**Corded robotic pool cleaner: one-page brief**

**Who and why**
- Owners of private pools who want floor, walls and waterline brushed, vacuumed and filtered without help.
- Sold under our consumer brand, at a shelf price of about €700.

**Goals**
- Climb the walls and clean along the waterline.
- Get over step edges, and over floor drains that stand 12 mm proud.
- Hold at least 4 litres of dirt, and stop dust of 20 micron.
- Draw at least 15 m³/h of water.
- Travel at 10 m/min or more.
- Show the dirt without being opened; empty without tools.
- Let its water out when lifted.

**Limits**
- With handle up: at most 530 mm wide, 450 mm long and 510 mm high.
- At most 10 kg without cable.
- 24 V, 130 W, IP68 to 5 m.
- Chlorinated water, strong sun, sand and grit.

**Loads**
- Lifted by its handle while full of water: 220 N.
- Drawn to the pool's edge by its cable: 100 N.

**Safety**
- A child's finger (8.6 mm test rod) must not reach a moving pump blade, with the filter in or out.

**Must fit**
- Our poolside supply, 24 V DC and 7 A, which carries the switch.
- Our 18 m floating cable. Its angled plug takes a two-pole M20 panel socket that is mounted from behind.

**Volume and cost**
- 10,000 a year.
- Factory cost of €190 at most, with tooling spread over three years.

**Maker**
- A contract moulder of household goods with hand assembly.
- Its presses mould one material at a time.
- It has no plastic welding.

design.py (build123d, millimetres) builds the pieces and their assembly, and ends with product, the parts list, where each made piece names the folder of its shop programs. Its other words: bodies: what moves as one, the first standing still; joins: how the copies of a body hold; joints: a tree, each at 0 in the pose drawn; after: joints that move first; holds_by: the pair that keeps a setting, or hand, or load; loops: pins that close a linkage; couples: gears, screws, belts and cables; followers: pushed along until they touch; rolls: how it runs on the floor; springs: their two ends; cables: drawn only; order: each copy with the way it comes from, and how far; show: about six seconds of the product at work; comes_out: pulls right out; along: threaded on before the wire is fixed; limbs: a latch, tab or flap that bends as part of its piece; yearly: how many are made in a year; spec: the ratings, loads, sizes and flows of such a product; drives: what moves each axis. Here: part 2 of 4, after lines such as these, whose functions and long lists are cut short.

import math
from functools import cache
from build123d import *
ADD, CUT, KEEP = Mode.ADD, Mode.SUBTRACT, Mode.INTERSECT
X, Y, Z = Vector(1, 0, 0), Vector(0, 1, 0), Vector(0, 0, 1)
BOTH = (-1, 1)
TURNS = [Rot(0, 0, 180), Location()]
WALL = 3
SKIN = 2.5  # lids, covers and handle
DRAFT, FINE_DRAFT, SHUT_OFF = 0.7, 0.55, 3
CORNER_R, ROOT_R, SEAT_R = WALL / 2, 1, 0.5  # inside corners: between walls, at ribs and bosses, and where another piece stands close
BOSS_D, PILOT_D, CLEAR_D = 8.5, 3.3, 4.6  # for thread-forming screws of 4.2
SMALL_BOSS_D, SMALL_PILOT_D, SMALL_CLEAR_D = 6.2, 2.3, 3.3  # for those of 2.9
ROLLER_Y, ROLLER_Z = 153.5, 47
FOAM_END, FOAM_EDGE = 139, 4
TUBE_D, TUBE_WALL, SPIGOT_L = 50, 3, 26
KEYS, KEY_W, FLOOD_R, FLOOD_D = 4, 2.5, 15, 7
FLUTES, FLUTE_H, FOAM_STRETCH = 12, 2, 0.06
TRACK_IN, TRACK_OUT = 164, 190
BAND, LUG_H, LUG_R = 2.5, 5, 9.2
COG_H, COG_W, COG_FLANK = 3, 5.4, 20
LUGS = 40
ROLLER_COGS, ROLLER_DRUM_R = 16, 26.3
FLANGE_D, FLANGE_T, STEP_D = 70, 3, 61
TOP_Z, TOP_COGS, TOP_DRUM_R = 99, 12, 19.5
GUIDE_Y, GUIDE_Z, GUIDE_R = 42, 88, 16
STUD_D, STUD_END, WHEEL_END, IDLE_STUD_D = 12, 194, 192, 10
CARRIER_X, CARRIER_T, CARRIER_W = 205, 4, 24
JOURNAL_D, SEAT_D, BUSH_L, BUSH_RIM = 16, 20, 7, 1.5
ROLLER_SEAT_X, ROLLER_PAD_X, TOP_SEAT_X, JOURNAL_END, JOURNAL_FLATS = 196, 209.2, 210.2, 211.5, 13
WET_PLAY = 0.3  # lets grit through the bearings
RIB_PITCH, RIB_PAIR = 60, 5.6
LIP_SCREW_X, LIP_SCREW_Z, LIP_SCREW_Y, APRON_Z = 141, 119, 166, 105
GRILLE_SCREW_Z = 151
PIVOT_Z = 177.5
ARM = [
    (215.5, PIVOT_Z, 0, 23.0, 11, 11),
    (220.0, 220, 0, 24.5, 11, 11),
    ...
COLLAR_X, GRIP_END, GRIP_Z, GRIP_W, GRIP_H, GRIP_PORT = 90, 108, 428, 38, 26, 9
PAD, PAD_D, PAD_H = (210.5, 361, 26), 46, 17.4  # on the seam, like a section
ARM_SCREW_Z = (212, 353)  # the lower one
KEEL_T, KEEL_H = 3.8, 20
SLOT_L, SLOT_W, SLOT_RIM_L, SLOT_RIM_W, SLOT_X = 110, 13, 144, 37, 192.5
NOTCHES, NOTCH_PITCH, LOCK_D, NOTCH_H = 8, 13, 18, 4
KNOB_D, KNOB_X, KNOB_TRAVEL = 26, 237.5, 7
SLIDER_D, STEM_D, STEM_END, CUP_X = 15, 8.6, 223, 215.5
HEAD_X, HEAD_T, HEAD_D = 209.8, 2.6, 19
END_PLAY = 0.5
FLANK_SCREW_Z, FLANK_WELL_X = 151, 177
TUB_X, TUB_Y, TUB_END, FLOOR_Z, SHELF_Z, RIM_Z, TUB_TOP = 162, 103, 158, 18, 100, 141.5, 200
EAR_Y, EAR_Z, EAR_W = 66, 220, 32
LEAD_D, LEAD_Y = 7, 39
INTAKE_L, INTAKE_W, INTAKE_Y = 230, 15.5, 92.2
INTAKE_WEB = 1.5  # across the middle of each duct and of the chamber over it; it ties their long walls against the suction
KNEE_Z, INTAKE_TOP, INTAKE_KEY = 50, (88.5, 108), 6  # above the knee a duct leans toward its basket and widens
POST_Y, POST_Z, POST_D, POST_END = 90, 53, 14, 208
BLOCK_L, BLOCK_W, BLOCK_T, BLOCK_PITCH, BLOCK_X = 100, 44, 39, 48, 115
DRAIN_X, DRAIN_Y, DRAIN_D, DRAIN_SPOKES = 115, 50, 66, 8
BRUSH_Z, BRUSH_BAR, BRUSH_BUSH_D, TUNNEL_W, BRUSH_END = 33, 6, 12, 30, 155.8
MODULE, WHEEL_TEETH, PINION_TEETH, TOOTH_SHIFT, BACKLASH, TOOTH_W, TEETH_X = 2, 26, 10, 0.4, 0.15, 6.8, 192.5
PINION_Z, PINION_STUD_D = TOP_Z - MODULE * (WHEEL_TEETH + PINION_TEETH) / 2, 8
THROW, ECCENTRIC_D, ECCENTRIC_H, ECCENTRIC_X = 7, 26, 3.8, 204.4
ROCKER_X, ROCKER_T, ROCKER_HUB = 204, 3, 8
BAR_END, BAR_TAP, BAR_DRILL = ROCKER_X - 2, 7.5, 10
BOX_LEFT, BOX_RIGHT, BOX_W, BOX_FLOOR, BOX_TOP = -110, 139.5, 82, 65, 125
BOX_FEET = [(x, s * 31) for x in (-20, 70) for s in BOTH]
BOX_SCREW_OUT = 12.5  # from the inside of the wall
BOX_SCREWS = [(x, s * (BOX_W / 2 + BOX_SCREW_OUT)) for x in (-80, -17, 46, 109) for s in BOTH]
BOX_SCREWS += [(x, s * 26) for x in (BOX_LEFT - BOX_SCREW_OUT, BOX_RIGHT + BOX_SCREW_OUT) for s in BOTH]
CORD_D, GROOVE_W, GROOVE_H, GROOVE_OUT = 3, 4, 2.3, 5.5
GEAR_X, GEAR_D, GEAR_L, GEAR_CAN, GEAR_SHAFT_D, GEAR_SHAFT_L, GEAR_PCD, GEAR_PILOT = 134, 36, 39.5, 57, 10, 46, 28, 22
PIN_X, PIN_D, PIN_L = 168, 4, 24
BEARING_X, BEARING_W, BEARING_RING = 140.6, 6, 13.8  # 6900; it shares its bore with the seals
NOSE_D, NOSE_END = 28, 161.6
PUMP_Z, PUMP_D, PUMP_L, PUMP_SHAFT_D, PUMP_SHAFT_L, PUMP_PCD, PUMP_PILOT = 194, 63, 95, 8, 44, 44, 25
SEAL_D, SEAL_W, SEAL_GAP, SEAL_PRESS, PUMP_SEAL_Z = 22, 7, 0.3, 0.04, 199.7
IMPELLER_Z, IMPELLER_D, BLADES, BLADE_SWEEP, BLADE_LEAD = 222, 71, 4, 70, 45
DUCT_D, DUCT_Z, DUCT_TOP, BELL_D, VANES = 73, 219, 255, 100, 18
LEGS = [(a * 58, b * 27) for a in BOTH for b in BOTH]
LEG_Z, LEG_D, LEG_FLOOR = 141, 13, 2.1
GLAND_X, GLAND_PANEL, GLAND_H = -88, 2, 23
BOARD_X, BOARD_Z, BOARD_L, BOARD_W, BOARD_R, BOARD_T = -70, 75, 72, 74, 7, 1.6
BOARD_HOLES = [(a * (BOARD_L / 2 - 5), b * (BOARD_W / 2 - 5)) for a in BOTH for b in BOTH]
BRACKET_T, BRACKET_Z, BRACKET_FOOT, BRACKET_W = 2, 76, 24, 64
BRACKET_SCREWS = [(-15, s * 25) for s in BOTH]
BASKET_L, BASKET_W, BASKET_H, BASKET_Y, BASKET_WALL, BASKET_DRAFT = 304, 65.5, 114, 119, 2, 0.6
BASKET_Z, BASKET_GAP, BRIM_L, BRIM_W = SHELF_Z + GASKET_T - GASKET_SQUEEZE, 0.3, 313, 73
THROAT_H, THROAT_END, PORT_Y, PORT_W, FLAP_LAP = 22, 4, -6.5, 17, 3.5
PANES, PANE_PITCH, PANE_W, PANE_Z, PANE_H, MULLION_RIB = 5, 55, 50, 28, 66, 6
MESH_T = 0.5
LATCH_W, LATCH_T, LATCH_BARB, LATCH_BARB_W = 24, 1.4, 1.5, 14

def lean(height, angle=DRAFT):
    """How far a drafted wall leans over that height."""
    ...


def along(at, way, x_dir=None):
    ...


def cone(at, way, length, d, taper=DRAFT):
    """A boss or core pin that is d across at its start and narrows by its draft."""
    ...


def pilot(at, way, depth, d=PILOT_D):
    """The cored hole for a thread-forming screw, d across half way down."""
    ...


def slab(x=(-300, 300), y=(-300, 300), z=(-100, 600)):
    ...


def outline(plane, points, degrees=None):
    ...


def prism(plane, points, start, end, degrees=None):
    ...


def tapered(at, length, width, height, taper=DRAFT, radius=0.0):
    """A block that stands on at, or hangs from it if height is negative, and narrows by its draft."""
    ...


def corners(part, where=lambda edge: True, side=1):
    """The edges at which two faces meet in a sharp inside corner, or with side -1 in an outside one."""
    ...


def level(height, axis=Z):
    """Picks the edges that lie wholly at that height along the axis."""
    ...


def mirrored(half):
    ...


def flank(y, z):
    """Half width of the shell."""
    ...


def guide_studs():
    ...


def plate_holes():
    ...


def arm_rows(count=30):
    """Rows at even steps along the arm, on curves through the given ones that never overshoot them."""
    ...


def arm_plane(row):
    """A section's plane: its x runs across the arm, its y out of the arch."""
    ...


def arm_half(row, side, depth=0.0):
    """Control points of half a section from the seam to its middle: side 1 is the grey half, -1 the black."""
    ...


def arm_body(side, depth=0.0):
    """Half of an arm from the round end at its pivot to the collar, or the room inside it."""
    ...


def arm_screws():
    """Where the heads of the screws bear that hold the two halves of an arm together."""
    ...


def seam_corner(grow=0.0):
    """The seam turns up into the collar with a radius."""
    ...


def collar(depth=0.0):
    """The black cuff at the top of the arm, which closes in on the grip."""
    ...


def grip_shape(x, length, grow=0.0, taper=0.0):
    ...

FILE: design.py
def keel(grow=0.0):
    """A deep rib along the shoulder, which carries the lift from the grip into the arm, or its slot in the float."""
    rows = [r for r in arm_rows() if r[1] > ARM_SCREW_Z[1] + 8]
    point = lambda row, v: arm_plane(row).from_local_coords((0, v))
    crest = [point(r, KEEL_H * min(1, 0.15 + k / 4) + grow) for k, r in enumerate(rows)]
    root = [point(r, 1.5 - r[5] - 10 * grow) for r in rows]
    with BuildPart() as p:
        with BuildSketch(Plane.XZ):
            with BuildLine():
                edges = [Spline([(at.X, at.Z) for at in side]) for side in (crest, root)]
                Polyline(edges[0] @ 0, (crest[0].X, ARM_SCREW_Z[1] + 5), edges[1] @ 0)
                Polyline(edges[0] @ 1, (COLLAR_X + 2, crest[-1].Z), (COLLAR_X + 2, root[-1].Z + 2), edges[1] @ 1)
            make_face()
        extrude(amount=KEEL_T / 2 + grow, both=True)
        if not grow:
            add(along((COLLAR_X, 0, GRIP_Z), X, Z) * tapered((0, 0, 0), 300, KEEL_T, 140, FINE_DRAFT), mode=KEEP)
    return p.part


def make_inner_arm():
    with BuildPart() as p:
        add(arm_body(-1))
        add(arm_body(-1, WALL), mode=CUT)
        fillet(corners(p.part, lambda edge: edge.length > PAD_D), CORNER_R)
        add(keel())
        fillet(corners(p.part, lambda edge: edge.length > PAD_D), ROOT_R)
        add((collar() - collar(WALL + 0.3)) & (seam_corner() + slab(x=(0, ARM[-1][0] - 1)) + slab(x=(0, ARM[-1][0] + 0.6), z=(0, ARM[-1][1] - 5))))
        add(grip_shape(COLLAR_X + 1, GRIP_END + SKIN - COLLAR_X - 1, 2.4, FINE_DRAFT))  # socket for the grip
        fillet(corners(p.part, lambda edge: level(GRIP_END + SKIN, X)(edge) and edge.length > GRIP_H), ROOT_R)
        add([grip_shape(GRIP_END, -20, 0.1, -FINE_DRAFT), *(cone((GRIP_END - 1, s * GRIP_PORT, GRIP_Z), X, 5, CLEAR_D, 0) for s in BOTH)], mode=CUT)
        add([cone((GRIP_END - 1, s * y, GRIP_Z + z), X, 5, 2.5, 0) for s in BOTH for y, z in ((4.5, 8), (15, 0))],
            mode=CUT)  # the grip floods through them
        floor = ARM[0][0] - ARM[0][5] + 1.5
        add(cone((floor, 0, PIVOT_Z), -X, floor - SLOT_X - END_PLAY,
                 SLIDER_D + 5.4) & cone((SLOT_X + END_PLAY, 0, PIVOT_Z), X, 20, SLIDER_D + 1.4, -75))  # it rocks on the slot's rim
        add(cone((floor, 0, PIVOT_Z), X, HEAD_X - END_PLAY - floor, SLIDER_D + 6))
        add(cone((SLOT_X - 1, 0, PIVOT_Z), X, 30, SLIDER_D + WET_PLAY - 0.3, -FINE_DRAFT), mode=CUT)
        for at in arm_screws():
            add(cone(at + X * SKIN, -X, 22, 12.6, -DRAFT) & (arm_body(-1, 1) + cone(at + X * 4, -X, 5, 15)))
            add([cone(at, -X, 25, 8.6, -DRAFT), cone(at - X, X, 5, CLEAR_D, 0)], mode=CUT)
        fillet(corners(p.part, lambda edge: edge.is_closed and edge.geom_type != GeomType.CIRCLE and (edge @ 0.5).Z < ARM_SCREW_Z[0] + BOSS_D), ROOT_R)
    return p.part


def turned(points):
    """A body of revolution about z from its section (r, z)."""
    return Solid.revolve(Face(outline(Plane.XZ, points)), 360, Axis.Z)


def float_rows():
    return [r for r in arm_rows() if r[1] > ARM_SCREW_Z[1] + 17 and r[0] > ARM[-1][0] + 5]


def make_float():
    """Closed-cell foam in the shoulder of an arm."""
    with BuildPart() as p:
        sections = []
        for row in float_rows():
            upper, lower = arm_half(row, 1, SKIN + 0.6), arm_half(row, -1, WALL + 0.8)
            half = [*lower[:0:-1], (lower[0][0] - 0.4, 0), *upper[1:]]
            sections.append(outline(arm_plane(row), [*half, *((-u, v) for u, v in half[-2:0:-1])], [3] * 8))
        add(Solid.make_loft(sections))
        add(keel(0.5), mode=CUT)
    return p.part


def grip_section():
    """Oval tube with two webs that each carry a screw port."""
    with BuildSketch() as s:
        SlotOverall(GRIP_W, GRIP_H)
        SlotOverall(GRIP_W - 2 * SKIN, GRIP_H - 2 * SKIN, mode=CUT)
        with Locations((-GRIP_PORT, 0), (GRIP_PORT, 0)):
            Rectangle(2, GRIP_H - SKIN)
            Circle(BOSS_D / 2 - 0.4)
            Circle(PILOT_D / 2, mode=CUT)
    return s.sketch


def make_grip():
    with BuildPart() as p:
        extrude(grip_section(), GRIP_END, both=True)
    return p.part


def make_slider():
    """The handle turns on it, and its two flats run in the slot. z runs outward from the slot's rim."""
    head, top = HEAD_X - SLOT_X, CUP_X + SKIN - SLOT_X
    with BuildPart() as p:
        with BuildSketch(Plane.XY.offset(head)):
            Circle(HEAD_D / 2)
        extrude(amount=HEAD_T)
        add([cone((0, 0, head), -Z, head + WALL - 0.3, SLIDER_D, FINE_DRAFT),
             cone((0, 0, head + HEAD_T), Z, top - head - HEAD_T, SLIDER_D, FINE_DRAFT)])
        with Locations((0, SLOT_W / 2 + 1.9, -2), (0, -SLOT_W / 2 - 1.9, -2)):
            Box(SLIDER_D, 4, 4, mode=CUT)
        add(cone((0, 0, top), -Z, top + WALL, STEM_D + 0.9, FINE_DRAFT), mode=CUT)
    return p.part


def make_lock_pin():
    """Its disc stands in a notch behind the slot. z runs outward from the back of the slot's rim."""
    length = STEM_END - SLOT_X + WALL
    with BuildPart() as p:
        add(turned([(CLEAR_D / 2 + 0.35, -WALL), (LOCK_D / 2, -WALL), (LOCK_D / 2, -0.6), (LOCK_D / 2 - 0.6, 0),
                    (STEM_D / 2, 0), (STEM_D / 2 - lean(length, FINE_DRAFT), length), (CLEAR_D / 2 - 0.05, length)]))
    return p.part


def make_knob():
    """z runs outward from the face that the lock pin is screwed to."""
    top, r, skirt = KNOB_X - STEM_END, KNOB_D / 2, CUP_X + KNOB_TRAVEL - STEM_END
    with BuildPart() as p:
        with BuildSketch(Plane.XZ):
            with BuildLine():
                Polyline((r - 0.7, skirt), (r, skirt + 0.7), (r - 0.25, top - 6))
                Bezier((r - 0.25, top - 6), (r - 0.35, top - 1.5), (r - 5, top), (0, top))
                Polyline((0, top), (0, top - 3), (PILOT_D / 2 - 0.06, top - 3), (PILOT_D / 2 + 0.06, 0),
                         (BOSS_D / 2 - 0.3, 0), (BOSS_D / 2 - 0.1, top - 3), (r - 5, top - 3))
                Bezier((r - 5, top - 3), (r - 2.3, top - 3), (r - 2.2, top - 6))
                Polyline((r - 2.2, top - 6), (r - 2, skirt), (r - 0.7, skirt))
            make_face()
        revolve(axis=Axis.Z)
    return p.part


SPRING_D, SPRING_WIRE, SPRING_FREE = 13.5, 1, 26
SPRING_L = KNOB_X - 3 - CUP_X - SKIN


def make_knob_spring():
    with BuildPart() as p:
        with BuildSketch():
            Circle(SPRING_D / 2)
            Circle(SPRING_D / 2 - SPRING_WIRE, mode=CUT)
        extrude(amount=SPRING_L)
    return p.part


# The track runs round the rollers, under the guide wheels (negative radius) and over the top pulley: y, z, radius of its inner face.
# The guide wheels wrap it half way round that pulley, and stand so close to it that no cog can climb out.
TRACK_BITE, DRUM_BITE = 3, 0.4  # guide wheels and drums press into it by so much, which stretches it by 1.5%
GUIDE_BEND = GUIDE_R + LUG_H + BAND - TRACK_BITE
WHEELS = [(ROLLER_Y, ROLLER_Z, ROLLER_DRUM_R - DRUM_BITE), (GUIDE_Y, GUIDE_Z, -GUIDE_BEND), (0, TOP_Z, TOP_DRUM_R - DRUM_BITE),
          (-GUIDE_Y, GUIDE_Z, -GUIDE_BEND), (-ROLLER_Y, ROLLER_Z, ROLLER_DRUM_R - DRUM_BITE)]
PITCH_LINE = 1


def wraps():
    """Each wheel with the headings at which the track meets and leaves it."""
    heading = lambda a, b: (math.atan2(b[1] - a[1], b[0] - a[0]) - math.asin((b[2] - a[2]) / math.dist(a[:2], b[:2]))) % math.tau
    headings = [0, *(heading(a, b) for a, b in zip(WHEELS, WHEELS[1:])), math.tau]
    return list(zip(WHEELS, headings, headings[1:]))


def on_wheel(wheel, heading, out):
    return (wheel[0] + (wheel[2] + out) * math.sin(heading), wheel[1] - (wheel[2] + out) * math.cos(heading))


def track_stretches():
    """Length on the pitch line, and the point at (fraction, height over the inner face), of each straight and bend from the middle of the bottom run."""
    middle = (0, *WHEELS[0][1:])
    stretches, last = [], (middle, 0)
    for wheel, meets, leaves in [*wraps(), (middle, math.tau, math.tau)]:
        straight = lambda f, out, a=last, b=(wheel, meets): tuple(u + (v - u) * f for u, v in zip(on_wheel(*a, out), on_wheel(*b, out)))
        bend = lambda f, out, w=wheel, a=meets, b=leaves: on_wheel(w, a + (b - a) * f, out)
        stretches += [(math.dist(straight(0, 0), straight(1, 0)), straight), (abs((wheel[2] + PITCH_LINE) * (leaves - meets)), bend)]
        last = (wheel, leaves)
    return stretches[:-1]


TRACK_PITCH = sum(length for length, _ in track_stretches()) / LUGS
COG_PITCH = TRACK_PITCH / 2


def track_point(s, out):
    for length, point in track_stretches():
        if s <= length:
            return point(s / length, out)
        s -= length


def track_face(out):
    with BuildSketch() as s:
        with BuildLine():
            for k, (wheel, meets, leaves) in enumerate(wraps()):
                ThreePointArc(*(on_wheel(wheel, h, out) for h in (meets, (meets + leaves) / 2, leaves)))
                Line(on_wheel(wheel, leaves, out), on_wheel(WHEELS[(k + 1) % len(WHEELS)], leaves, out))
        make_face()
    return s.sketch


def cog(play=0.0):
    """A cog that stands on the origin and points along +y, or its groove."""
    root, height = 0.8, COG_H + play
    with BuildSketch() as s:
        with Locations((0, -root)):
            Trapezoid(COG_W + 2 * lean(root, COG_FLANK) + play, height + root, 90 - COG_FLANK, align=(Align.CENTER, Align.MIN))
        fillet(s.vertices().group_by(Axis.Y)[-1], 0.8)
    return s.sketch


def cog_places():
    """Two cogs stand under each lug, so that the band bends between them."""
    ends = [(Vector(track_point(s, 0)), Vector(track_point(s, -1))) for s in ((k + 0.5) * COG_PITCH for k in range(2 * LUGS))]
    return [along(foot, Z, (tip - foot).cross(Z)) for foot, tip in ends]


def make_track():
    """Its x and y are the robot's y and z."""
    tooth = cog()
    with BuildPart() as p:
        with BuildSketch():
            add(track_face(BAND))
            with Locations([track_point(k * TRACK_PITCH, BAND + LUG_H - LUG_R) for k in range(LUGS)]):
                Circle(LUG_R)
            add(track_face(0), mode=CUT)
            add([at * tooth for at in cog_places()])
        extrude(amount=TRACK_OUT - TRACK_IN)
    return p.part


DRUM_RIM = COG_H + 2.3  # from a drum's face to its bore


def drum(radius, cogs, z, length, turn=0.0):
    """A pulley's drum with a groove for each cog; it thins away from z."""
    way = Z * math.copysign(1, length)
    groove = extrude(Pos(0, -radius, z) * cog(0.45), abs(length), way, taper=-FINE_DRAFT, mode=Mode.PRIVATE)
    ring = cone(Z * z, way, abs(length), 2 * radius, FINE_DRAFT) - cone(Z * z, way, abs(length), 2 * (radius - DRUM_RIM), -FINE_DRAFT)
    return ring - [Rot(0, 0, 90 + turn + k * 360 / cogs) * groove for k in range(cogs)]


def hexagon(flats, z, length, taper):
    """A six-sided spigot or socket along z, so wide across its flats at the start."""
    with BuildPart() as p:
        with BuildSketch(Plane.XY.offset(z)):
            RegularPolygon(flats / 2, 6, major_radius=False)
        extrude(amount=length, taper=taper)
    return p.part


WEB_X = TRACK_IN - 1 - FLANGE_T  # inner face of a roller's inner flange
DRUM_L = TRACK_OUT - TRACK_IN + 2


def flood_holes():
    """Water fills and leaves a roller through them."""
    return [cone(X.rotate(Axis.Z, (k + 0.5) * 360 / KEYS) * FLOOD_R - Z * ROOT_R, Z, FLANGE_T + 2 * ROOT_R, FLOOD_D, 0) for k in range(KEYS)]


def make_roller_pulley():
    """z runs outward from the end of the roller tube, against which the journal's screw draws it."""
    bore, step = TUBE_D / 2 - TUBE_WALL, WEB_X - FOAM_END
    within = lambda r: lambda edge: math.hypot((edge @ 0.5).X, (edge @ 0.5).Y) < r
    with BuildPart() as p:
        add(turned([(0, 0), (FLANGE_D / 2 - 0.8, 0), (FLANGE_D / 2, 0.8), (FLANGE_D / 2, FLANGE_T - 0.8), (FLANGE_D / 2 - 0.8, FLANGE_T), (0, FLANGE_T)]))
        add(turned([(STEP_D / 2 - 2.4, 0), (STEP_D / 2 - 2.1, -step), (STEP_D / 2 - 0.3, -step), (STEP_D / 2, 0)]))  # keeps the foam off the track
        fillet(corners(p.part), ROOT_R)
        add(turned([(bore - 2.7, 0), (bore - 2.4, -SPIGOT_L), (bore - 1.1, -SPIGOT_L), (bore - 0.45, 2 - SPIGOT_L), (bore - 0.2, 0)]))
        fillet(corners(p.part, within(bore - 1)), ROOT_R)
        add(Solid.make_torus(bore - 0.25 + SEAT_R, SEAT_R + 0.1), mode=CUT)
        add([Rot(0, 0, k * 360 / KEYS) * tapered((bore - 1, 0, 0), 8, KEY_W + 0.2, -SPIGOT_L, -0.6) for k in range(KEYS)], mode=CUT)
        add(drum(ROLLER_DRUM_R, ROLLER_COGS, FLANGE_T, DRUM_L))
        add(hexagon(JOURNAL_FLATS + 4.6, FLANGE_T, DRUM_L - 0.5, FINE_DRAFT))  # hub for the journal, and its spokes
        add([Rot(0, 0, k * 180 / (KEYS // 2)) * tapered((0, 0, FLANGE_T), 2 * ROLLER_DRUM_R - 8, 2, DRUM_L - 4, FINE_DRAFT) for k in range(KEYS // 2)])
        fillet([edge for edge in corners(p.part, within(ROLLER_DRUM_R - DRUM_RIM + 0.5)) if 1 < (edge @ 0.5).Z < DRUM_L - 4], ROOT_R)
        with BuildPart(mode=CUT) as socket:
            add(hexagon(JOURNAL_FLATS + 0.1, FLANGE_T + DRUM_L, -DRUM_L, FINE_DRAFT))
            fillet(socket.edges().group_by(Axis.Z)[0] + socket.edges().group_by(Axis.Z)[1], SEAT_R)
        add([hexagon(JOURNAL_FLATS + 2.1, FLANGE_T + DRUM_L, -1.2, 45), *flood_holes(), cone((0, 0, 0), Z, FLANGE_T, CLEAR_D, 0)], mode=CUT)
    return p.part


def make_roller_flange():
    """Outer flange of a roller, keyed on the journal; z runs outward from the pulley's drum."""
    ring = ROLLER_DRUM_R - DRUM_RIM + 0.1
    with BuildPart() as p:
        add(turned([(0, 0), (ring - 2, 0), (ring - 1.9, -3), (ring - 0.5, -3), (ring, -2.4), (ring, 0), (FLANGE_D / 2 - 0.8, 0),
                    (FLANGE_D / 2, 0.8), (FLANGE_D / 2, FLANGE_T - 0.8), (FLANGE_D / 2 - 0.8, FLANGE_T), (0, FLANGE_T)]))
        add([hexagon(JOURNAL_FLATS + 0.2, 0, FLANGE_T, 0), *flood_holes()], mode=CUT)
    return p.part


JOURNAL_FLOOR, JOURNAL_HEAD = SKIN - DRUM_L, ROLLER_PAD_X + END_PLAY - TRACK_OUT - 1


def make_roller_journal():
    """Its spigot reaches down the pulley's hub, its shoulder holds the flange and its head the end of the side plate.
    z runs outward from the pulley's drum."""
    r, end = JOURNAL_D / 2, JOURNAL_END - TRACK_OUT - 1
    with BuildPart() as p:
        add(turned([(0, FLANGE_T), (r - 0.3, FLANGE_T), (r - 0.15, FLANGE_T + 0.5), (r, JOURNAL_HEAD), (r + 4, JOURNAL_HEAD), (r + 4, end), (0, end)]))
        add([hexagon(JOURNAL_FLATS, 0, FLANGE_T, 0), hexagon(JOURNAL_FLATS, 0, -DRUM_L, FINE_DRAFT)])
        chamfer(p.faces().sort_by(Axis.Z)[0].edges(), 0.5)
        add([cone((0, 0, JOURNAL_FLOOR), Z, end - JOURNAL_FLOOR, 8.4, -FINE_DRAFT), cone((0, 0, JOURNAL_FLOOR), -Z, SKIN, CLEAR_D, 0)], mode=CUT)
    return p.part


def fluted():
    """The outside of a roller tube, whose ribs drive the sponge."""
    with BuildSketch() as s:
        Circle(TUBE_D / 2)
        with PolarLocations(0, FLUTES // 2, angular_range=180):
            SlotOverall(TUBE_D + 2 * FLUTE_H, KEY_W)
    return s.sketch


def tube_section():
    outside = fluted()
    with BuildSketch() as s:
        add(outside)
        Circle(TUBE_D / 2 - TUBE_WALL, mode=CUT)
        with PolarLocations(0, KEYS // 2, angular_range=180):
            Rectangle(TUBE_D - TUBE_WALL, KEY_W)
        Circle(BOSS_D / 2)
        Circle(PILOT_D / 2, mode=CUT)
    return s.sketch


def make_roller_tube():
    """Its webs key the pulleys and carry a screw port."""
    with BuildPart() as p:
        extrude(tube_section(), WEB_X, both=True)
    return p.part


def make_foam_sleeve():
    with BuildPart() as p:
        Cylinder(ROLLER_Z, 2 * FOAM_END)
        fillet(p.edges().filter_by(GeomType.CIRCLE), FOAM_EDGE)
        extrude(scale(fluted(), 1 - FOAM_STRETCH, mode=Mode.PRIVATE), FOAM_END, both=True, mode=CUT)  # stretched over the tube
    return p.part


def make_bush():
    """Pushed into a side plate or carrier."""
    bore, r = (JOURNAL_D + WET_PLAY) / 2, SEAT_D / 2 + 0.04
    with BuildPart() as p:
        add(turned([(bore + 0.5, -BUSH_RIM), (r + 2, -BUSH_RIM), (r + 2, 0), (r, 0),
                    (r - lean(BUSH_L - 1, FINE_DRAFT), BUSH_L - 1), (r - 0.5, BUSH_L),
                    (bore - lean(BUSH_L + 1, FINE_DRAFT), BUSH_L), (bore, 0.5 - BUSH_RIM)]))
    return p.part


TOP_X = TUB_X + 0.4  # inner end of the top pulleys and guide wheels
TOP_DRUM_L = TRACK_OUT + 1 - TOP_X


def top_pulley(flange, thick=SKIN):
    """Drum, flange and journal that the drive and the idle pulley share."""
    r, web, end, rim = JOURNAL_D / 2, TOP_DRUM_L + thick, JOURNAL_END - TOP_X, TOP_DRUM_R - 2
    with BuildPart() as p:
        add(turned([(0, 0), (r - 0.4, 0), (r - 0.1, TOP_DRUM_L), (flange, TOP_DRUM_L), (flange, web), (rim, web), (rim - 3, TOP_DRUM_L + SKIN),
                    (r, TOP_DRUM_L + SKIN), (r - 0.17, end - 0.6), (r - 0.7, end), (r - 2.5, end), (r - 2.7, TOP_DRUM_L + SKIN), (0, TOP_DRUM_L + SKIN)]))
        add(drum(TOP_DRUM_R, TOP_COGS, TOP_DRUM_L, -TOP_DRUM_L, 180 / TOP_COGS))
        fillet([edge for edge in corners(p.part) if edge.is_closed and edge.radius > r - 1], ROOT_R)
    return p.part


def make_drive_pulley():
    """It slides on the shaft, whose cross pin lies between two pairs of its spokes."""
    bore, slot, reach = GEAR_SHAFT_D + 0.1, PIN_D + 0.05, 2 * (TOP_DRUM_R - DRUM_RIM) + 1
    with BuildPart() as p:
        add(top_pulley(TOP_DRUM_R + 4.4))
        add([tapered((0, s * (slot / 2 + 1.2), TOP_DRUM_L), reach, 2.8, -TOP_DRUM_L, FINE_DRAFT) for s in BOTH])
        add([cone((0, 0, TOP_DRUM_L), -Z, TOP_DRUM_L, bore - 2 * lean(TOP_X + TOP_DRUM_L - GEAR_X - GEAR_SHAFT_L, FINE_DRAFT), -FINE_DRAFT),
             cone((0, 0, 0), Z, 1, bore + 2, 45)], mode=CUT)
        add([tapered((0, 0, 0), PIN_L + 1, slot + 0.1, PIN_X - TOP_X + PIN_D / 2 + 0.8, FINE_DRAFT),
             tapered((0, 0, 0), PIN_L + 2.6, slot + 1.7, 1.2, 35)], mode=CUT)
    return p.part


def gear(teeth, shift, turn=0.0):
    """Involute teeth with a pressure angle of 20 degrees, thinned for play and rounded at the root; one stands at the angle turn."""
    angle, r = math.radians(20), MODULE * teeth / 2
    base, root, tip = r * math.cos(angle), r - MODULE * (1.25 - shift), r + MODULE * (1 + shift - max(shift, 0) / 4)
    involute = lambda a: math.tan(a) - a
    half = lambda at: ((math.pi / 2 + 2 * shift * math.tan(angle) - BACKLASH / MODULE) / teeth
                       + involute(angle) - involute(math.acos(min(1, base / at))))
    point = lambda at, k, side: (X * at).rotate(Axis.Z, turn + k * 360 / teeth + side * math.degrees(half(at)))
    with BuildSketch() as s:
        with BuildLine():
            for k in range(teeth):
                for side in BOTH:
                    Spline([point(root + (tip - root) * n / 6, k, side) for n in range(7)])
                RadiusArc(point(tip, k, -1), point(tip, k, 1), -tip)
                RadiusArc(point(root, k, 1), point(root, k + 1, -1), -root)
        make_face()
        fillet([v for v in s.vertices() if Vector(v).length < root + 0.01], 0.3 * MODULE)
    return s.sketch


def make_idle_pulley():
    """Its ring of teeth drives the third brush, and bears the drive's whole torque if a pebble blocks the rocker."""
    foot, pitch_r, web = TEETH_X - TOP_X, MODULE * WHEEL_TEETH / 2, TOP_DRUM_L + SKIN
    ring, bore = 2 * (pitch_r - MODULE * (1.25 + TOOTH_SHIFT) - WALL), IDLE_STUD_D + WET_PLAY + 0.1
    with BuildPart() as p:
        add(top_pulley(pitch_r + MODULE * (1 - TOOTH_SHIFT) + 0.1, foot - TOP_DRUM_L))
        add([cone((0, 0, -0.5), Z, web + 3, bore, FINE_DRAFT), cone((0, 0, 0), Z, 0.8, bore + 1.5, 45)], mode=CUT)
        teeth = extrude(Pos(0, 0, foot) * gear(WHEEL_TEETH, -TOOTH_SHIFT), TOOTH_W, mode=Mode.PRIVATE)
        add(teeth - cone((0, 0, foot), Z, TOOTH_W, ring, -DRAFT))
        fillet(corners(p.part, lambda edge: edge.is_closed and abs(edge.radius - ring / 2) < 0.01), ROOT_R)
    return p.part


def make_brush_pinion():
    """Stainless, on the acetal teeth of the idle pulley, whose flange keeps it on its stud. Its eccentric shakes the third brush.
    z runs inward from the eccentric's outer face."""
    high, end, bore = ECCENTRIC_H, ECCENTRIC_X - TEETH_X - 0.3, PINION_STUD_D + WET_PLAY
    with BuildPart() as p:
        add(cone((THROW, 0, high), -Z, high, ECCENTRIC_D, FINE_DRAFT))
        extrude(Pos(0, 0, high) * gear(PINION_TEETH, TOOTH_SHIFT, 180 / PINION_TEETH), end - high)
        add(cone((THROW, 0, 0), Z, high - 2.2, ECCENTRIC_D - 5, 1) - cone((0, 0, 0), Z, high, bore + 5, -1), mode=CUT)
        add([cone((0, 0, 0), Z, end, bore + 0.1, FINE_DRAFT), cone((0, 0, 0), Z, 0.6, bore + 1.1, 45)], mode=CUT)
    return p.part


def make_guide_wheel():
    """Its hub is longer than its rim, which clears the idle pulley's flange."""
    bore, length, wide = (STUD_D + WET_PLAY) / 2, WHEEL_END - 0.4 - TOP_X, TRACK_OUT + 0.3 - TOP_X
    slope = lean(length, FINE_DRAFT)
    with BuildPart() as p:
        add(turned([(bore, 0.8), (bore + 0.8, 0), (GUIDE_R + 3.5, 0), (GUIDE_R + 3.5, 1.3), (GUIDE_R, 1.3),
                    (GUIDE_R - slope, wide), (GUIDE_R - slope - 1.8, wide), (GUIDE_R - 2.4, SKIN),
                    (bore + 2.2, SKIN), (bore + 2.2 - slope, length), (bore - slope, length)]))
        fillet(corners(p.part, level(SKIN)), SKIN / 2)
        fillet(corners(p.part, level(1.3)), SEAT_R)
    return p.part


def make_carrier():
    """It bridges the guide wheels' studs and keeps those wheels on. It carries the top pulley's bush, the side plate's screws
    and, on the idle side, the brush pinion."""
    face = CARRIER_X + CARRIER_T
    with BuildPart() as p:
        with BuildSketch(Plane.YZ.offset(CARRIER_X + CARRIER_T / 2)):
            SlotArc(Edge.make_three_point_arc((-GUIDE_Y, GUIDE_Z), (0, TOP_Z), (GUIDE_Y, GUIDE_Z)), CARRIER_W)
            with Locations((0, TOP_Z)):
                Circle(SEAT_D / 2 + 6)
            SlotCenterPoint((0, (TOP_Z + PINION_Z) / 2), (0, PINION_Z), CARRIER_W - 6)
            with Locations((0, PINION_Z)):
                SlotOverall(ECCENTRIC_D + 2 * THROW, CARRIER_W - 10)  # keeps the rocker on its eccentric
        extrude(amount=CARRIER_T / 2, both=True)
        thrust = ECCENTRIC_X + 0.3
        add([cone((CARRIER_X, 0, PINION_Z), -X, CARRIER_X - thrust, PINION_STUD_D + 4),
             cone((thrust, 0, PINION_Z), -X, thrust - TEETH_X - 0.8, PINION_STUD_D, FINE_DRAFT)])
        fillet(corners(p.part, level(thrust, X)), SEAT_R)
        add([cone((CARRIER_X, 0, TOP_Z), -X, CARRIER_X + BUSH_L - TOP_SEAT_X, SEAT_D + 5), cone((face, 0, TOP_Z), X, TOP_SEAT_X - face, SEAT_D + 5)])
        add([cone((WHEEL_END, y, z), X, CARRIER_X - WHEEL_END, STUD_D + 4, -DRAFT) for y, z in guide_studs()])
        add([cone((CARRIER_X, y, z), -X, 3.5, SMALL_BOSS_D) for y, z in plate_holes()])
        holes = [cone((TOP_SEAT_X, 0, TOP_Z), -X, 9, SEAT_D, FINE_DRAFT), *(pilot((face, y, z), -X, 9, SMALL_PILOT_D) for y, z in plate_holes())]
        holes += [cone((face, 0, PINION_Z), -X, face - TEETH_X - WALL, PINION_STUD_D / 2, 1)]
        for y, z in guide_studs():
            holes += [cone((STUD_END, y, z), -X, 3, STUD_D + 0.3 - 2 * lean(STUD_END - TUB_X, FINE_DRAFT), -3),
                      cone((STUD_END, y, z), X, 3, CLEAR_D, 0)]
            holes += [cone((STUD_END + SKIN, y, z), X, 15, STUD_D - 1, -DRAFT)]
        add(holes, mode=CUT)
    return p.part


def make_foam_block():
    """Buoyancy, pushed on two posts of the deck."""
    with BuildPart() as p:
        with BuildSketch():
            RectangleRounded(BLOCK_L, BLOCK_W, 5)
            with GridLocations(BLOCK_PITCH, 0, 2, 1):
                Circle(POST_D / 2 - 0.7, mode=CUT)
        extrude(amount=BLOCK_T)
        chamfer([edge for edge in p.edges().group_by(Axis.Z)[0] if edge.is_closed], 2)
    return p.part


def make_brush_bar():
    """Tapped M3 for the rocker's screw."""
    with BuildPart() as p:
        with BuildSketch(Plane.XY.offset(-TUB_X - 2)):
            Rectangle(BRUSH_BAR, BRUSH_BAR)
        extrude(amount=TUB_X + 2 + BAR_END)
        add(Pos(0, 0, BAR_END) * turned([(0, -BAR_DRILL - 0.75), (1.25, -BAR_DRILL), (1.25, -BAR_TAP), (1.5, -BAR_TAP), (1.5, 0), (0, 0)]), mode=CUT)
    return p.part


def brush_section():
    """Three soft fins that stand on the floor and are bent on it as the bar rocks; -x is down."""
    with BuildSketch() as s:
        Circle(BRUSH_BAR + 0.5)
        for angle in (-10, 0, 10):
            reach = BRUSH_Z / math.cos(math.radians(angle)) - abs(angle) / 100
            Polygon((0, -1), (0, 1), (-reach, 0.5), (-reach, -0.5), rotation=angle, align=None)
        Polygon((0, -2.5), (0, 2.5), (-15, 3), (-15, -3), align=None)  # their root
        Rectangle(BRUSH_BAR - 0.5, BRUSH_BAR - 0.5, mode=CUT)  # stretched over the bar
    return s.sketch


def make_third_brush():
    """The vibrating brush under the middle."""
    with BuildPart() as p:
        extrude(brush_section(), BRUSH_END, both=True)
    return p.part


def make_brush_bush():
    """Rocks with the bar in the chassis wall."""
    r = (BRUSH_BUSH_D - WET_PLAY) / 2
    with BuildPart() as p:
        add(turned([(0, 0), (r + 2, 0), (r + 2, 1.7), (r, 1.7), (r - 0.05, 6), (r - 0.5, 6.5), (0, 6.5)]))
        add(tapered((0, 0, -1), BRUSH_BAR + 0.25, BRUSH_BAR + 0.25, 9, FINE_DRAFT), mode=CUT)
    return p.part

def make_rocker():
    """Its fork rides on the brush pinion's eccentric. x is up, and z runs outward from its outer face."""
    reach, jaw = PINION_Z - BRUSH_Z, ECCENTRIC_D / 2 + WET_PLAY / 2
    root = reach - jaw - THROW - 1
    half = [(-6, 0), (-4.5, 4.5), (0, 7), (root - 3, jaw - 1), (root + 7, jaw + 6), (reach + THROW + 3, jaw + 4),
            (reach + THROW + 4, jaw + 1), (reach + THROW + 2.5, jaw), (root + 8, jaw), (root, jaw - 8)]
    with BuildPart() as p:
        with BuildSketch():
            Polygon(*[(u, -v) for u, v in half], *half[:0:-1], align=None)
        extrude(amount=-ROCKER_T)
        add(cone((0, 0, 0), -Z, ROCKER_HUB, 11.4))
        with Locations((0, 0, BAR_END - ROCKER_X)):
            Box(BRUSH_BAR - 0.08, BRUSH_BAR - 0.08, ROCKER_HUB, align=(Align.CENTER, Align.CENTER, Align.MAX), mode=CUT)
        Hole(1.7)
        add(tapered((0, 0, -ROCKER_HUB), BRUSH_BAR + 0.9, BRUSH_BAR + 0.9, 1, 40), mode=CUT)  # lead-in
    return p.part


def drains():
    return [(a * DRAIN_X, b * DRAIN_Y) for a in BOTH for b in BOTH]


def drain_openings():
    """The grid in the floor that a drain flap lies under, and the hole for its plug."""
    with BuildPart() as p:
        with BuildSketch(Plane.XY.offset(FLOOR_Z)) as s:
            Circle(DRAIN_D / 2 - 4)
            Circle(7, mode=CUT)
            with PolarLocations(0, DRAIN_SPOKES // 2, angular_range=180):
                Rectangle(DRAIN_D, SKIN, mode=CUT)
            fillet(s.vertices(), 1)
            Circle(2.5)
        extrude(amount=WALL)
    return p.part


def make_drain_flap():
    """Suction holds it shut, and it lets the water out when the robot is lifted."""
    with BuildPart() as p:
        add(turned([(0, -1.6), (DRAIN_D / 2, -1), (DRAIN_D / 2, 0), (2.5, 0), (2.5, WALL),
                    (3.5, WALL), (3.5, WALL + 0.8), (1.5, WALL + 5), (0, WALL + 5)]))
    return p.part


def tub_room(depth=0.0):
    """The inside of the chassis, or the body that lies depth into its walls. Its lower ends lean with the intake ducts."""
    low, top = FLOOR_Z + WALL - depth, EAR_Z + 10
    out = lambda start, z0, z: start + depth + lean(z - z0, FINE_DRAFT)
    lower, upper, side = TUB_Y - 3.4, TUB_END - 3.3, TUB_X - 3.8
    long = mirrored([(lower + depth, low), (out(lower, low, KNEE_Z), KNEE_Z), (INTAKE_TOP[1] - 0.2 + depth, SHELF_Z - depth),
                     (upper + depth, SHELF_Z - depth), (out(upper, SHELF_Z, top), top)])
    with BuildPart() as p:
        add(prism(Plane.YZ, long, -200, 200) & prism(Plane.XZ, mirrored([(side + depth, low), (out(side, low, top), top)]), -200, 200))
        fillet(corners(p.part, lambda edge: not level(top)(edge), -1), CORNER_R + depth)
    return p.part


def tub():
    """The outside of the chassis, whose corners are one wall rounder than those inside."""
    end = [(TUB_Y, FLOOR_Z), (TUB_Y, KNEE_Z), (INTAKE_TOP[1] + 2.5, SHELF_Z - 3.4), (TUB_END, SHELF_Z - 2.7), (TUB_END, TUB_TOP)]
    with BuildPart() as p:
        add(prism(Plane.YZ, mirrored(end), -TUB_X, TUB_X))
        fillet(corners(p.part), CORNER_R)
        fillet(corners(p.part, lambda edge: not level(TUB_TOP)(edge), -1), CORNER_R + WALL)
    return p.part


def intake_faces(grow=0.0):
    """The inner and the outer face of an intake duct, as (y, z) from the floor to the shelf."""
    rise, mouths = lean(KNEE_Z - FLOOR_Z, FINE_DRAFT), [INTAKE_Y + s * INTAKE_W / 2 for s in BOTH]
    return [[(y + s * grow, z) for y, z in ((mouth, FLOOR_Z), (mouth + rise, KNEE_Z), (top, SHELF_Z))]
            for s, mouth, top in zip(BOTH, mouths, INTAKE_TOP)]


def intake_parting():
    """The line, as (y, z), that divides an intake duct: from a land at its outer face in the floor to one at its inner face in the shelf."""
    (inner, outer), land = intake_faces(), CORNER_R + 0.5
    return [(outer[0][0] - land, FLOOR_Z), (inner[-1][0] + land, SHELF_Z)]


def intake_halves():
    """The duct from a slot in the floor up to a basket, on both sides of its web: the part that is drawn downward, and the part that is drawn upward."""
    (inner, outer), (low, high), deep = intake_faces(), intake_parting(), SHELF_Z - FLOOR_Z
    halves, length = [], (INTAKE_L - INTAKE_WEB) / 2
    for face, points, z, way in ((inner, [low, high, *inner[::-1]], FLOOR_Z, 1), (outer, [*outer, high, low], SHELF_Z, -1)):
        half = prism(Plane.YZ, points, -TUB_X, TUB_X) & tapered((0, 0, z), length, 4 * TUB_Y, way * deep, FINE_DRAFT)
        on_face = lambda edge: any(abs(edge.center().Y - (a[0] + b[0]) / 2) < 0.01 and abs(edge.center().X) > 1 for a, b in zip(face, face[1:]))
        rounded = half.solid().fillet(CORNER_R, corners(half, on_face, -1))
        halves += [Pos(s * (length + INTAKE_WEB) / 2, 0, 0) * rounded for s in BOTH]
    return halves


def intake_block():
    """It stands against the tub's end, and the duct runs through it."""
    inner, outer = intake_faces(WALL)[0], intake_faces(1)[1]
    with BuildPart() as p:
        add(prism(Plane.YZ, [*outer, *inner[::-1]], -TUB_X, TUB_X))
        add(tapered((0, 0, SHELF_Z), INTAKE_L + 2 * WALL, 4 * TUB_Y, FLOOR_Z + WALL - 0.5 - SHELF_Z, -FINE_DRAFT), mode=KEEP)
        fillet(corners(p.part, lambda edge: (edge @ 0.5).Y < INTAKE_TOP[0] and abs((edge % 0.5).Z) > 0.9, -1), CORNER_R + WALL)
    return p.part


def tunnel(grow=0.0):
    """The hollow in the floor that the third brush lies in, or its walls."""
    foot = FLOOR_Z + (2 if grow else -1)
    with BuildPart() as p:
        add(tapered((0, 0, foot), 2 * TUB_X - 7 + 1.5 * grow, TUNNEL_W + 2 * grow, BRUSH_Z + 11 + grow - foot, FINE_DRAFT))
        fillet(corners(p.part, lambda edge: not level(foot)(edge) and (grow < 2 or edge.length > TUB_X), -1), CORNER_R + grow)
    return p.part


def tunnel_vents():
    """They let the air out of it."""
    return [(s * (TUNNEL_W / 2 - 4.5), BRUSH_Z + 8.5) for s in BOTH]


def ears():
    return [(s * EAR_Y, EAR_Z) for s in BOTH]


def lead_notch():
    """The supply lead passes under the deck here."""
    return tapered((1 - TUB_X, LEAD_Y, TUB_TOP - LEAD_D - 0.6), 8, LEAD_D + 0.8, 10, -3)


def post(at, way, length):
    shaft = cone(at, way, length, POST_D, FINE_DRAFT)
    return shaft.fillet(CORNER_R, shaft.edges().filter_by(GeomType.CIRCLE).sort_by(SortBy.RADIUS)[:1])


def make_chassis():
    """A tub that the deck shuts, so that the pump draws through the intakes."""
    with BuildPart() as p:
        add(tub())
        ear = mirrored([(EAR_W / 2, TUB_TOP), (7, EAR_Z + 6)])
        add([prism(Plane.YZ, [(y + u, z) for u, z in ear], -TUB_X, TUB_X) for y, _ in ears()])
        add(tub_room(), mode=CUT)
        add([tunnel(2.8), *(turn * intake_block() for turn in TURNS)])
        fillet(corners(p.part, lambda edge: (edge @ 0.5).Z < SHELF_Z), CORNER_R)
        with BuildSketch(Plane.XY.offset(RIM_Z - 3)):  # a rim that stiffens the wall against the suction
            with BuildLine():
                edge = Spline([(flank(y, RIM_Z) - WALL - 1.4, y) for y in (-145, -110, -60, 0, 60, 110, 145)])
                Polyline(edge @ 1, (TUB_X - 1, 146), (TUB_X - 1, -146), edge @ 0)
            make_face()
            mirror(about=Plane.YZ)
        rim = extrude(amount=6, mode=Mode.PRIVATE)
        add(rim & prism(Plane.XZ, [(0, RIM_Z - 3.5), (200, RIM_Z - 1.1), (200, RIM_Z + 1.1),
                                   (0, RIM_Z + 3.5), (-200, RIM_Z + 1.1), (-200, RIM_Z - 1.1)], -200, 200))
        for s in BOTH:
            way, wall = X * s, s * TUB_X
            add([cone((wall, y, z), way, STUD_END - TUB_X, STUD_D, FINE_DRAFT) for y, z in guide_studs()])
            add([post((wall, t * POST_Y, POST_Z), way, POST_END - TUB_X) for t in BOTH])  # they carry the side plate
            add(cone((wall, 0, FLANK_SCREW_Z), way, FLANK_WELL_X - SKIN - TUB_X, BOSS_D))
        add(cone((-TUB_X, 0, TOP_Z), -X, WHEEL_END - TUB_X - 2, IDLE_STUD_D, FINE_DRAFT))  # for the idle pulley
        fillet(corners(p.part, lambda edge: level(TUB_X, X)(edge) or level(-TUB_X, X)(edge)), ROOT_R)
        add([cone((x, y, FLOOR_Z + 2), Z, BOX_FLOOR - WALL - FLOOR_Z - 2, 16) for x, y in BOX_FEET])
        add([tapered((0, s * BOX_FEET[-1][1], FLOOR_Z + 2), 2 * BOX_FEET[-1][0], 2.2, 14, 1) for s in BOTH])  # ribs
        fillet(corners(p.part, level(FLOOR_Z + WALL)), ROOT_R)
        # A key on each duct turns away a basket that is the wrong way round
        add([tapered((0, s * (INTAKE_TOP[1] + SKIN / 2), SHELF_Z), INTAKE_L - 2, SKIN, INTAKE_KEY, 1) for s in BOTH])
        fillet(corners(p.part, lambda edge: level(SHELF_Z)(edge) and abs((edge @ 0.5).Y) > INTAKE_TOP[1] + 2), ROOT_R)
        add([*lip_pads(), *(cone((s * LIP_SCREW_X, t * TUB_END, LIP_SCREW_Z), Y * t, LIP_SCREW_Y - WALL - TUB_END, BOSS_D) for s in BOTH for t in BOTH)])
        holes = [tunnel(), *(turn * half for turn in TURNS for half in intake_halves()), lead_notch()]
        holes += [Pos(x, y) * drain_openings() for x, y in drains()]
        for x, y in BOX_FEET:
            holes += [cone((x, y, FLOOR_Z - 1), Z, BOX_FLOOR - 2 * WALL - FLOOR_Z + 1, 10.8), cone((x, y, BOX_FLOOR), -Z, 8, CLEAR_D, 0)]
        for s in BOTH:
            way, wall = X * s, s * TUB_X
            holes += [cone((s * STUD_END, y, z), -way, 36, PILOT_D + 0.1, FINE_DRAFT) for y, z in guide_studs()]
            holes += [cone((wall, t * POST_Y, POST_Z), way, POST_END - TUB_X + 1, POST_D - 6, -FINE_DRAFT) for t in BOTH]
            holes += [cone((wall - s * 6, y, z), way, 7.5, 4, 0) for y, z in tunnel_vents()]
            holes += [pilot((s * FLANK_WELL_X, 0, FLANK_SCREW_Z), -way, 19), cone((wall - s * 4.5, 0, BRUSH_Z), way, 6, BRUSH_BUSH_D, 0)]
            holes += [cone((wall - s * 5, y, z), way, 6, CLEAR_D, 0) for y, z in ears()]
            holes += [pilot((s * LIP_SCREW_X, t * LIP_SCREW_Y, LIP_SCREW_Z), -Y * t, 15) for t in BOTH]
            holes += [cone((s * RIB_PITCH, t * (TUB_END - 5), GRILLE_SCREW_Z), Y * t, 6, SMALL_CLEAR_D, 0) for t in BOTH]
        holes += [cone((-TUB_X, 0, TOP_Z), -X, 30, 4.6, -FINE_DRAFT), cone((TUB_X - 5, 0, TOP_Z), X, 6, NOSE_D + 0.2, 0)]
        add(holes, mode=CUT)
    return p.part


def lip_pads(shrink=0.0):
    """They keep the tips of the lip screws from the baskets."""
    return [tapered((s * LIP_SCREW_X, t * tub_end(SHELF_Z), SHELF_Z - 1), BOSS_D, 5.2 - 2 * shrink, LIP_SCREW_Z + 6 - SHELF_Z, FINE_DRAFT)
            for s in BOTH for t in BOTH]


def tub_side(z):
    """x of the inner face of the chassis' side wall."""
    return TUB_X - 3.8 + lean(z - FLOOR_Z - WALL, FINE_DRAFT)


def tub_end(z):
    """y of the inner face of its end wall."""
    return TUB_END - 3.3 + lean(z - SHELF_Z, FINE_DRAFT)


def box_plan(grow=0.0):
    with BuildSketch() as s:
        with Locations(((BOX_LEFT + BOX_RIGHT) / 2, 0)):
            RectangleRounded(BOX_RIGHT - BOX_LEFT + 2 * grow, BOX_W + 2 * grow, 10 + grow)
    return s.sketch


def box_body(grow, depth):
    return tapered(((BOX_LEFT + BOX_RIGHT) / 2, 0, BOX_TOP), BOX_RIGHT - BOX_LEFT + 2 * grow, BOX_W + 2 * grow, -depth, DRAFT, 10 + grow)


def screw_lugs():
    """Each of the box's screws, with a place whose x looks from it to the box's wall."""
    inward = lambda x, y: -Y * math.copysign(1, y) if abs(y) > BOX_W / 2 else -X * math.copysign(1, x)
    return [along((x, y, BOX_TOP), Z, inward(x, y)) for x, y in BOX_SCREWS]


def board_screws():
    return [(BOARD_X + x, y) for x, y in BOARD_HOLES]


def bracket_screws():
    return [(GEAR_X + x, y) for x, y in BRACKET_SCREWS]


def make_motor_box():
    """Its nose centres it in the chassis wall, and holds the drive shaft's bearing and two seals in one bore."""
    top, deep = Pos(0, 0, BOX_TOP), BOX_TOP - BOX_FLOOR
    gusset = prism(Plane.XZ, [(3, -1), (3, -12), (BOX_SCREW_OUT - 1, -22), (BOX_SCREW_OUT - 1, -1)], -2, 2)
    gusset &= tapered((0, 0, 0), 40, 2.8, -22)
    stop = tub_side(TOP_Z - NOSE_D / 2) - 0.05
    with BuildPart() as p:
        add([box_body(WALL, deep + WALL), box_body(11, WALL + GROOVE_H)])
        fillet(p.faces().sort_by(Axis.Z)[0].edges(), CORNER_R + WALL)
        add(cone((NOSE_END, 0, TOP_Z), -X, NOSE_END - BOX_RIGHT, NOSE_D, -FINE_DRAFT))
        add(box_body(0, deep), mode=CUT)
        fillet(corners(p.part), CORNER_R)
        add([lug * part for lug in screw_lugs() for part in (cone((0, 0, 0), -Z, 12, BOSS_D + 0.6), gusset)])
        add([along((stop, 0, TOP_Z), -X, way) * tapered((0, 0, 0), NOSE_D + 5, 2, stop - BOX_RIGHT, -FINE_DRAFT)
             for way in (Y, Z)])  # they stop on the wall
        extrude(top * (box_plan(GROOVE_OUT + GROOVE_W / 2) - box_plan(GROOVE_OUT - GROOVE_W / 2)), -GROOVE_H, mode=CUT)  # for a cord of 3, squeezed by 23%
        fillet(corners(p.part, level(BOX_TOP - GROOVE_H)), SEAT_R)
        add([cone((x, y, BOX_FLOOR), Z, 10, BOSS_D) for x, y in BOX_FEET])
        add([cone((x, y, BOX_FLOOR), Z, BRACKET_Z - BOX_FLOOR, BOSS_D) for x, y in bracket_screws()])
        add([cone((x, y, BOX_FLOOR), Z, BOARD_Z - BOX_FLOOR, SMALL_BOSS_D + 0.3) for x, y in board_screws()])
        fillet(corners(p.part, level(BOX_FLOOR)), ROOT_R)
        holes = [pilot((x, y, BOX_TOP), -Z, 13) for x, y in BOX_SCREWS] + [pilot((x, y, BOX_FLOOR - WALL), Z, 10.8) for x, y in BOX_FEET]
        holes += [pilot((x, y, BRACKET_Z), -Z, 11.7) for x, y in bracket_screws()]
        holes += [pilot((x, y, BOARD_Z), -Z, 9.5, SMALL_PILOT_D) for x, y in board_screws()]
        holes += [along((BEARING_X, 0, TOP_Z), X) * seal_seat(SEAL_D - 4, 2, NOSE_END - BEARING_X)]
        add(holes, mode=CUT)
    return p.part


def seal_seat(hole, behind, deep):
    """Bore with a lead-in for shaft seals to DIN 3760, and the hole through the shoulder behind it."""
    r = (SEAL_D - SEAL_PRESS) / 2
    return turned([(0, -behind), (hole / 2 - 0.1, -behind), (hole / 2, 0), (r, 0), (r, deep - 1), (r + 0.4, deep), (0, deep)])


def seal_pair(start):
    """Where the two seals of a shaft begin; the room between their lips is packed with grease."""
    return [start, start + SEAL_W + SEAL_GAP]


def pump_screws():
    return [(0, s * PUMP_PCD / 2) for s in BOTH]


PUMP_PAD_Z = PUMP_Z + WALL + 1
PUMP_NOSE_Z = seal_pair(PUMP_SEAL_Z)[-1] + SEAL_W + 0.6


def make_motor_cover():
    """The pump motor hangs in its tower."""
    top, r = BOX_TOP + WALL, PUMP_D / 2 + 0.6
    foot = r + lean(PUMP_Z - BOX_TOP)
    with BuildPart() as p:
        extrude(Pos(0, 0, BOX_TOP) * box_plan(11), WALL)
        extrude(Pos(0, 0, BOX_TOP) * (box_plan(-0.3) - box_plan(-2.3)), -WALL)  # register
        rib = Pos(0, 0, top) * (box_plan(GROOVE_OUT + 1.2) - box_plan(GROOVE_OUT - 1.2))  # it presses the seal between the screws
        add(extrude(rib, 10, taper=1, mode=Mode.PRIVATE) - tapered((BOX_LEFT - GROOVE_OUT, 0, top), 8, 6, 11, -3))
        add(turned([(0, top), (foot + WALL, top), (r + WALL, PUMP_Z), (r, PUMP_Z + WALL), (SEAL_D / 2 + 4, PUMP_Z + WALL),
                    (SEAL_D / 2 + 3, PUMP_SEAL_Z), (SEAL_D / 2 + 2.8, PUMP_NOSE_Z), (0, PUMP_NOSE_Z)]))
        add(cone((0, 0, PUMP_Z), -Z, PUMP_Z - BOX_TOP + 1, 2 * r, -DRAFT), mode=CUT)
        fillet(corners(p.part, lambda edge: edge.is_closed), CORNER_R)
        cup = [cone((0, 0, 0), Z, WALL + 7, 13), tapered((3.5, 0, 0), 7, 10, WALL + 7)]  # it ties a screw to the rib
        add([lug * part for lug in screw_lugs() for part in cup])
        add([cone((x, y, top), Z, LEG_Z - top, BOSS_D + 0.3) for x, y in LEGS])
        fillet(corners(p.part, lambda edge: edge.is_closed), ROOT_R)
        add([cone((x, y, PUMP_Z + 1), Z, PUMP_PAD_Z - PUMP_Z - 1, 12) for x, y in pump_screws()])
        vane = tapered((r - 0.7, 0, PUMP_Z + 1), 6, 2.4, DUCT_Z - PUMP_Z - 2)  # they straighten the inflow and keep fingers from the impeller
        add([Rot(0, 0, k * 360 / VANES) * vane for k in range(VANES)])
        holes = [turned([(0, PUMP_Z), (PUMP_PILOT / 2 + 0.5, PUMP_Z), (PUMP_PILOT / 2 + 0.1, PUMP_Z + 0.4),
                         (PUMP_PILOT / 2 + 0.1, PUMP_Z + 2.2), (0, PUMP_Z + 2.2)]),
                 Pos(0, 0, PUMP_SEAL_Z) * seal_seat(PUMP_SHAFT_D + 1.2, 4, PUMP_NOSE_Z - PUMP_SEAL_Z)]
        holes += [cone((x, y, top), Z, 8, 8.8, -1) for x, y in BOX_SCREWS]
        holes += [pilot((x, y, LEG_Z), -Z, 12.5) for x, y in LEGS] + [cone((x, y, BOX_TOP), Z, WALL, CLEAR_D, 0) for x, y in BOX_SCREWS]
        holes += [cone((x, y, PUMP_Z - 1), Z, 6, 4.3, 0) for x, y in pump_screws()]
        holes += [cone((x, y, PUMP_PAD_Z - 1.15), Z, 2, 7.6, 0) for x, y in pump_screws()]
        holes += [cone((GLAND_X, 0, BOX_TOP), Z, WALL, 16.2, 0), cone((GLAND_X, 0, BOX_TOP), Z, WALL - GLAND_PANEL, 28, 10)]  # for an M16 gland
        add(holes, mode=CUT)
    return p.part


def make_box_seal():
    """An O-ring, stretched by 1% round the groove's inner wall, against which the water presses it."""
    with BuildPart() as p:
        path = box_plan(GROOVE_OUT - GROOVE_W / 2 + CORD_D / 2).wire()
        with BuildSketch(Plane(origin=path @ 0, z_dir=path % 0)):
            Circle(CORD_D / 2)
        sweep(path=path)
    return p.part


def gear_holes():
    return [(GEAR_PCD / 2 * math.cos(math.radians(a)), GEAR_PCD / 2 * math.sin(math.radians(a))) for a in (45, 135, 225, 315)]


BRACKET_R, BRACKET_TOP_W, GEAR_HOLE = 20, 32, 3.4
BRACKET_NECK = 8  # the upright keeps its full width to this height


def make_motor_bracket():
    t, axis, w = BRACKET_T, TOP_Z - BRACKET_Z, BRACKET_W / 2
    with BuildPart() as p:
        with BuildSketch(Plane.XZ) as side:
            Polygon((-BRACKET_FOOT, 0), (t, 0), (t, axis + BRACKET_R), (0, axis + BRACKET_R), (0, t), (-BRACKET_FOOT, t), align=None)
            fillet(side.vertices().sort_by_distance((t, 0))[0], 2 * t)
            fillet(side.vertices().sort_by_distance((0, t))[0], t)
        extrude(amount=w, both=True)
        add(prism(Plane.YZ, mirrored([(w, -1), (w, BRACKET_NECK), (BRACKET_TOP_W / 2, axis + BRACKET_R)]), -BRACKET_FOOT, t), mode=KEEP)
        with Locations(Plane.YZ):
            with Locations((0, axis)):
                Cylinder(GEAR_PILOT / 2 + 0.1, 3 * t, mode=CUT)
            with Locations([(y, axis + z) for y, z in gear_holes()]):
                Cylinder(GEAR_HOLE / 2, 3 * t, mode=CUT)
        with Locations(BRACKET_SCREWS):
            Cylinder(CLEAR_D / 2, 3 * t, mode=CUT)
    return p.part


def make_board():
    with BuildPart() as p:
        with BuildSketch():
            RectangleRounded(BOARD_L, BOARD_W, BOARD_R)
            with Locations(BOARD_HOLES):
                Circle(1.6, mode=CUT)
        extrude(amount=BOARD_T)
    return p.part


HUB_D, HUB_H, HUB_SKIRT = 33.5, PUMP_Z + PUMP_SHAFT_L - IMPELLER_Z, IMPELLER_Z - PUMP_NOSE_Z + 3


def blade_height(angle):
    """Height of a blade's middle over the foot of the shaft's seat: a left-hand screw, which lifts the water as it turns anticlockwise."""
    return 3 + (BLADE_SWEEP - angle) * BLADE_LEAD / 360


def blade():
    """It thickens toward the hub, and runs into it with a radius."""
    r0, r1, flare = HUB_D / 2 - 0.2, IMPELLER_D / 2, 1.3
    upper = [(r1, 0.9), (r0 + flare, 1.45), (r0, 1.5), (r0, 1.5 + flare), (r0 - 0.8, 1.5 + flare)]
    shape = [*upper, *((r, -h) for r, h in upper[::-1])]
    sections = [outline(Plane.XZ.rotated((0, 0, a)), [(r, blade_height(a) + h) for r, h in shape], [1, 2, 1, 1, 1, 2, 1, 1])
                for a in (BLADE_SWEEP * k / 7 for k in range(8))]
    return Solid.make_loft(sections)


def make_impeller():
    """An axial propeller, whose hub hangs over the shaft seals like a bell and keeps grit from them."""
    r = PUMP_SHAFT_D / 2 + 0.04
    with BuildPart() as p:
        waist, top = blade_height(BLADE_SWEEP / 2), HUB_H + SKIN
        bell_r = HUB_D / 2 - lean(waist + HUB_SKIRT, 1)
        add(turned([(0, 0), (r + 2.6, 0), (r + 2.8, HUB_H), (bell_r - 1.9, HUB_H), (bell_r - 1.5, -HUB_SKIRT), (bell_r, -HUB_SKIRT),
                    (HUB_D / 2, waist), (HUB_D / 2 - lean(top - waist), top - 1), (HUB_D / 2 - 1.2, top), (0, top)]))
        fillet(corners(p.part), SKIN / 2)
        add([Rot(0, 0, k * 360 / BLADES) * blade() for k in range(BLADES)])
        with BuildSketch(Plane.XY.offset(HUB_H)):  # for the shaft with its flat
            Circle(r)
            with Locations((r + 1, 0)):
                Rectangle(4, 2 * r, mode=CUT)
        extrude(amount=-HUB_H, taper=-FINE_DRAFT, mode=CUT)
        Hole(1.7)
    return p.part


def basket_side(z, depth=0.0):
    """Half width of a basket, or of what lies depth inside it."""
    return BASKET_W / 2 + lean(z, BASKET_DRAFT) - depth


def basket_room(depth, top=BASKET_H):
    return tapered((0, 0, depth), BASKET_L - 2 * depth, 2 * basket_side(depth, depth), top - depth, -BASKET_DRAFT, 8 - depth)


def between_walls(gap):
    """All that lies further than gap from the inside of a basket's long walls."""
    return tapered((0, 0, 0), BASKET_L, 2 * basket_side(0, BASKET_WALL + gap), BASKET_H, -BASKET_DRAFT)


def throat(grow=0.0):
    """The chamber under a basket that the intake duct opens into, or its walls and roof."""
    near = BASKET_WALL - BASKET_W / 2
    return tapered((0, (near + THROAT_END) / 2, 0), INTAKE_L + 2 + 2 * grow, THROAT_END - near + 2 * grow, THROAT_H - BASKET_WALL + grow, DRAFT, 2 + grow)


def throat_web():
    """It hangs from the chamber's roof between the two ports, and clears the key on the duct."""
    near, foot, roof = -BASKET_W / 2, SHELF_Z + INTAKE_KEY + 1 - BASKET_Z, THROAT_H - BASKET_WALL
    return tapered((0, (near + THROAT_END + BASKET_WALL) / 2, roof), INTAKE_WEB, THROAT_END - near, foot - roof, FINE_DRAFT)


BRIM_Z = TUB_TOP + SKIN - BASKET_Z  # it lies on the deck
LATCH_X = BRIM_L / 2 - LATCH_T - 0.2
MESH_L, MESH_H = (PANES - 1) * PANE_PITCH + PANE_W + 12, PANE_H + 10


def mullions():
    return [(k - (PANES - 2) / 2) * PANE_PITCH for k in range(PANES - 1)]


def mesh_keys():
    """The melt passes through the mesh here, and ties each mullion to its rib."""
    return [(x, k * PANE_H / 5) for x in mullions() for k in range(-2, 3)]


def make_filter_mesh():
    """Woven polyester, 20 micron."""
    with BuildPart() as p:
        with BuildSketch():
            RectangleRounded(MESH_L, MESH_H, 3)
            with Locations(mesh_keys()):
                Circle(1.5, mode=CUT)
        extrude(amount=MESH_T)
    return p.part


def mesh_places():
    """Flush with the inside of a basket's two long walls."""
    z = PANE_Z + PANE_H / 2
    return [along((0, s * basket_side(z, BASKET_WALL), z), (0, s, -lean(1, BASKET_DRAFT)), X) for s in BOTH]
